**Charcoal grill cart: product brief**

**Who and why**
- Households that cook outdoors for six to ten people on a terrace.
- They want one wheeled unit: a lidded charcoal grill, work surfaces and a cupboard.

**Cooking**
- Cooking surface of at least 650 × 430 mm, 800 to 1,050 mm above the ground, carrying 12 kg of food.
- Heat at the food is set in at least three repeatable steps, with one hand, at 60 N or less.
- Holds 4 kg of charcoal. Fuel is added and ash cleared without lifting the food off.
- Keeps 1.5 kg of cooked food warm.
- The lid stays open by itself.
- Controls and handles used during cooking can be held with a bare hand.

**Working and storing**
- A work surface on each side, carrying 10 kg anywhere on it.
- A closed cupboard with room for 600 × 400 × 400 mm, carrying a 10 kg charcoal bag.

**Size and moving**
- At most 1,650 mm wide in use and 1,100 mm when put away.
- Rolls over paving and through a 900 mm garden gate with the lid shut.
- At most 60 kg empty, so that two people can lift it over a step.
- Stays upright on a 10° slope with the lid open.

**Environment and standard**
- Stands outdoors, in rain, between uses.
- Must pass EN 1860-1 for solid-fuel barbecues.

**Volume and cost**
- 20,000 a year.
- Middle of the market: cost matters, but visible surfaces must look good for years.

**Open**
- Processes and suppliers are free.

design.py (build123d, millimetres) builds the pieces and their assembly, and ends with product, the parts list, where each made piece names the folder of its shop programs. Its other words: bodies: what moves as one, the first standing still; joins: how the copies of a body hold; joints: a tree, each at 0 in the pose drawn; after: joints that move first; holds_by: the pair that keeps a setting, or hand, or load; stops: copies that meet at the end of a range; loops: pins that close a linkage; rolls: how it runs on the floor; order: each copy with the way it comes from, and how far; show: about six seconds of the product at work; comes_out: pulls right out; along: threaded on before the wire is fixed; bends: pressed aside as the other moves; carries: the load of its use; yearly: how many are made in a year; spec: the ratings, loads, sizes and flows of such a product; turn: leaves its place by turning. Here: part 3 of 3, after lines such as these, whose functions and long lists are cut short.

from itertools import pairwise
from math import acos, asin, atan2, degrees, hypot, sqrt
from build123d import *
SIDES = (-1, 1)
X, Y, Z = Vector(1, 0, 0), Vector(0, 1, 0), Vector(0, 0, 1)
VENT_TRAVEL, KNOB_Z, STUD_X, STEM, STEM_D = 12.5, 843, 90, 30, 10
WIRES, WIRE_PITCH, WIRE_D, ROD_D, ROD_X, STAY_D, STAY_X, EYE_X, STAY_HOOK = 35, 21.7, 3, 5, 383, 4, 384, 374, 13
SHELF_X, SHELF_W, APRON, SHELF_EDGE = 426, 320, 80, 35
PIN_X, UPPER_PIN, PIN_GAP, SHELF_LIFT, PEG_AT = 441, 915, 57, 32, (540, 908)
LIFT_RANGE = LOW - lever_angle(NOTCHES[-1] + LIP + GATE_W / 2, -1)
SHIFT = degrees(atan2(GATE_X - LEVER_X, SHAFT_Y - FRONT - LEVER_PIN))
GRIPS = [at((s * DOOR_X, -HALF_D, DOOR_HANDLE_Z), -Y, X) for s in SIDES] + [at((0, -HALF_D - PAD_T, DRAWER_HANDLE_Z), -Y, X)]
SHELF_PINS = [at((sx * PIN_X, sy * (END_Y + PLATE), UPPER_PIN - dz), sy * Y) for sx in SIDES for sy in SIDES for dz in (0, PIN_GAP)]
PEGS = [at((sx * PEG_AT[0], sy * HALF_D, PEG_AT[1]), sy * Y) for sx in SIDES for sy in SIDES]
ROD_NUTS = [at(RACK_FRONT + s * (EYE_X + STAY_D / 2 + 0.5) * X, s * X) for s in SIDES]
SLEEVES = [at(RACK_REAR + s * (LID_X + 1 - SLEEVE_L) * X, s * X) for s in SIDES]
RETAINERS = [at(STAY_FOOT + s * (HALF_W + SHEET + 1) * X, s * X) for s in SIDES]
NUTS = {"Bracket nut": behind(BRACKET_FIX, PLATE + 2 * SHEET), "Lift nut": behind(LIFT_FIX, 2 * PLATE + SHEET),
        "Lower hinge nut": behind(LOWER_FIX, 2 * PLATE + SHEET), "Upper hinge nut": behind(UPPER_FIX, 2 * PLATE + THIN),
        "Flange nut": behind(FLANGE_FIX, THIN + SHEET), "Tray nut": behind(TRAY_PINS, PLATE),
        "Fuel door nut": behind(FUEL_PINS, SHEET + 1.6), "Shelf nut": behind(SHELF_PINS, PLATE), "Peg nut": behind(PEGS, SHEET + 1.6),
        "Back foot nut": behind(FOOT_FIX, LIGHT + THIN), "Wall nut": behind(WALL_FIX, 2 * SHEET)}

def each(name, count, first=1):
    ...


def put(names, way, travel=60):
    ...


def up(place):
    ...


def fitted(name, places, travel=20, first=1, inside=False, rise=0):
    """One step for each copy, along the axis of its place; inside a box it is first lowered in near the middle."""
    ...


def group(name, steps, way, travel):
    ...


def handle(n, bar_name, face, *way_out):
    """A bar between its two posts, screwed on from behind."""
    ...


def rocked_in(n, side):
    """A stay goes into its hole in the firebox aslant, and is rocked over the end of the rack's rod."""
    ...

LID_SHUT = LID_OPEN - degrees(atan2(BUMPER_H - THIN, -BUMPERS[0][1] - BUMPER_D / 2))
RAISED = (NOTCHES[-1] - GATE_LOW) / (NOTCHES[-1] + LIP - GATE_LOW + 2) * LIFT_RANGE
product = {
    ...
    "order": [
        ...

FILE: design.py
        {"put": ["@rack"], "path": [40 * Z, -300 * Y]},
        *fitted("Sleeve nut", SLEEVES, 40), *[rocked_in(n, s) for n, s in enumerate(SIDES, 1)], *fitted("Stay nut", ROD_NUTS, 12),
        *[{"put": [c], "path": [up(p) * 18, -60 * Z]} for c, p in zip(each("Stay retainer", 2), RETAINERS)],
        *[step for n in (1, 2) for step in group(f"shelf {n}", [
            {"put": [f"Shelf-{n}"]}, *fitted("Tool peg", PEGS[2 * n - 2:2 * n], 20, 2 * n - 1),
            *[s for name in ("Peg washer", "Peg nut") for s in fitted(name, NUTS["Peg nut"][2 * n - 2:2 * n], 14, 2 * n - 1)]], Z, 100)],
        *fitted("Shelf pin", SHELF_PINS), *fitted("Shelf nut", NUTS["Shelf nut"], 12),
        *group("drawer", [{"put": ["Ash pan-1"]}, put("Drawer front-1", -Y), put(each("Handle pad", 2), -Y), *handle(3, "Handle bar-3", GRIPS[2], 100 * Z)], -Y, 600),

        put("Fire tray-1", Z, 250),
        *[{"put": [c], "path": [70 * Z, -600 * Y]} for c in each("Grate", 3)],
        *group("lifter", [{"put": ["Lifter-1"]}, put("Lifter scale-1", Y), put("Lifter scale-2", -Y), put(each("Lifter rivet", 2), Y, 30)], Z, 60),
    ],
    "show": [
        {"move": {"shift": SHIFT}, "seconds": 0.4},
        {"move": {"lift": LIFT_RANGE - 0.1}, "seconds": 1},
        {"move": {"shift": 0}, "seconds": 0.4},
        {"move": {"lift": RAISED, "vent": VENT_TRAVEL}, "seconds": 0.4},
        {"move": {"fuel door": 90, "left door": 80, "right door": 80}, "seconds": 1},
        {"move": {"fuel door": 0, "left door": 0, "right door": 0, "lid": LID_SHUT}, "seconds": 1.5},
        {"move": {"cap": 90, "drawer": 250, "right shelf.slide": SHELF_LIFT}, "seconds": 0.7},
        {"move": {"right shelf.turn": 90, "drawer": 0}, "seconds": 0.9},
    ],
    "carries": [{"on": ["Shelf-2"], "newtons": 100}, {"on": each("Grate", 3), "newtons": 150}, {"on": ["Fire tray-1"], "newtons": 45},
                {"on": each("Rack wire", WIRES), "newtons": 20}],

    "spec": {"size": [2 * (SHELF_X + SHELF_W), None, None], "grams": 63000, "hot": {"Fire tray-1": 650},
             "loads": [{"joint": "lid", "newtons": 90}, {"joint": "lift", "newtons": 150}]},
}
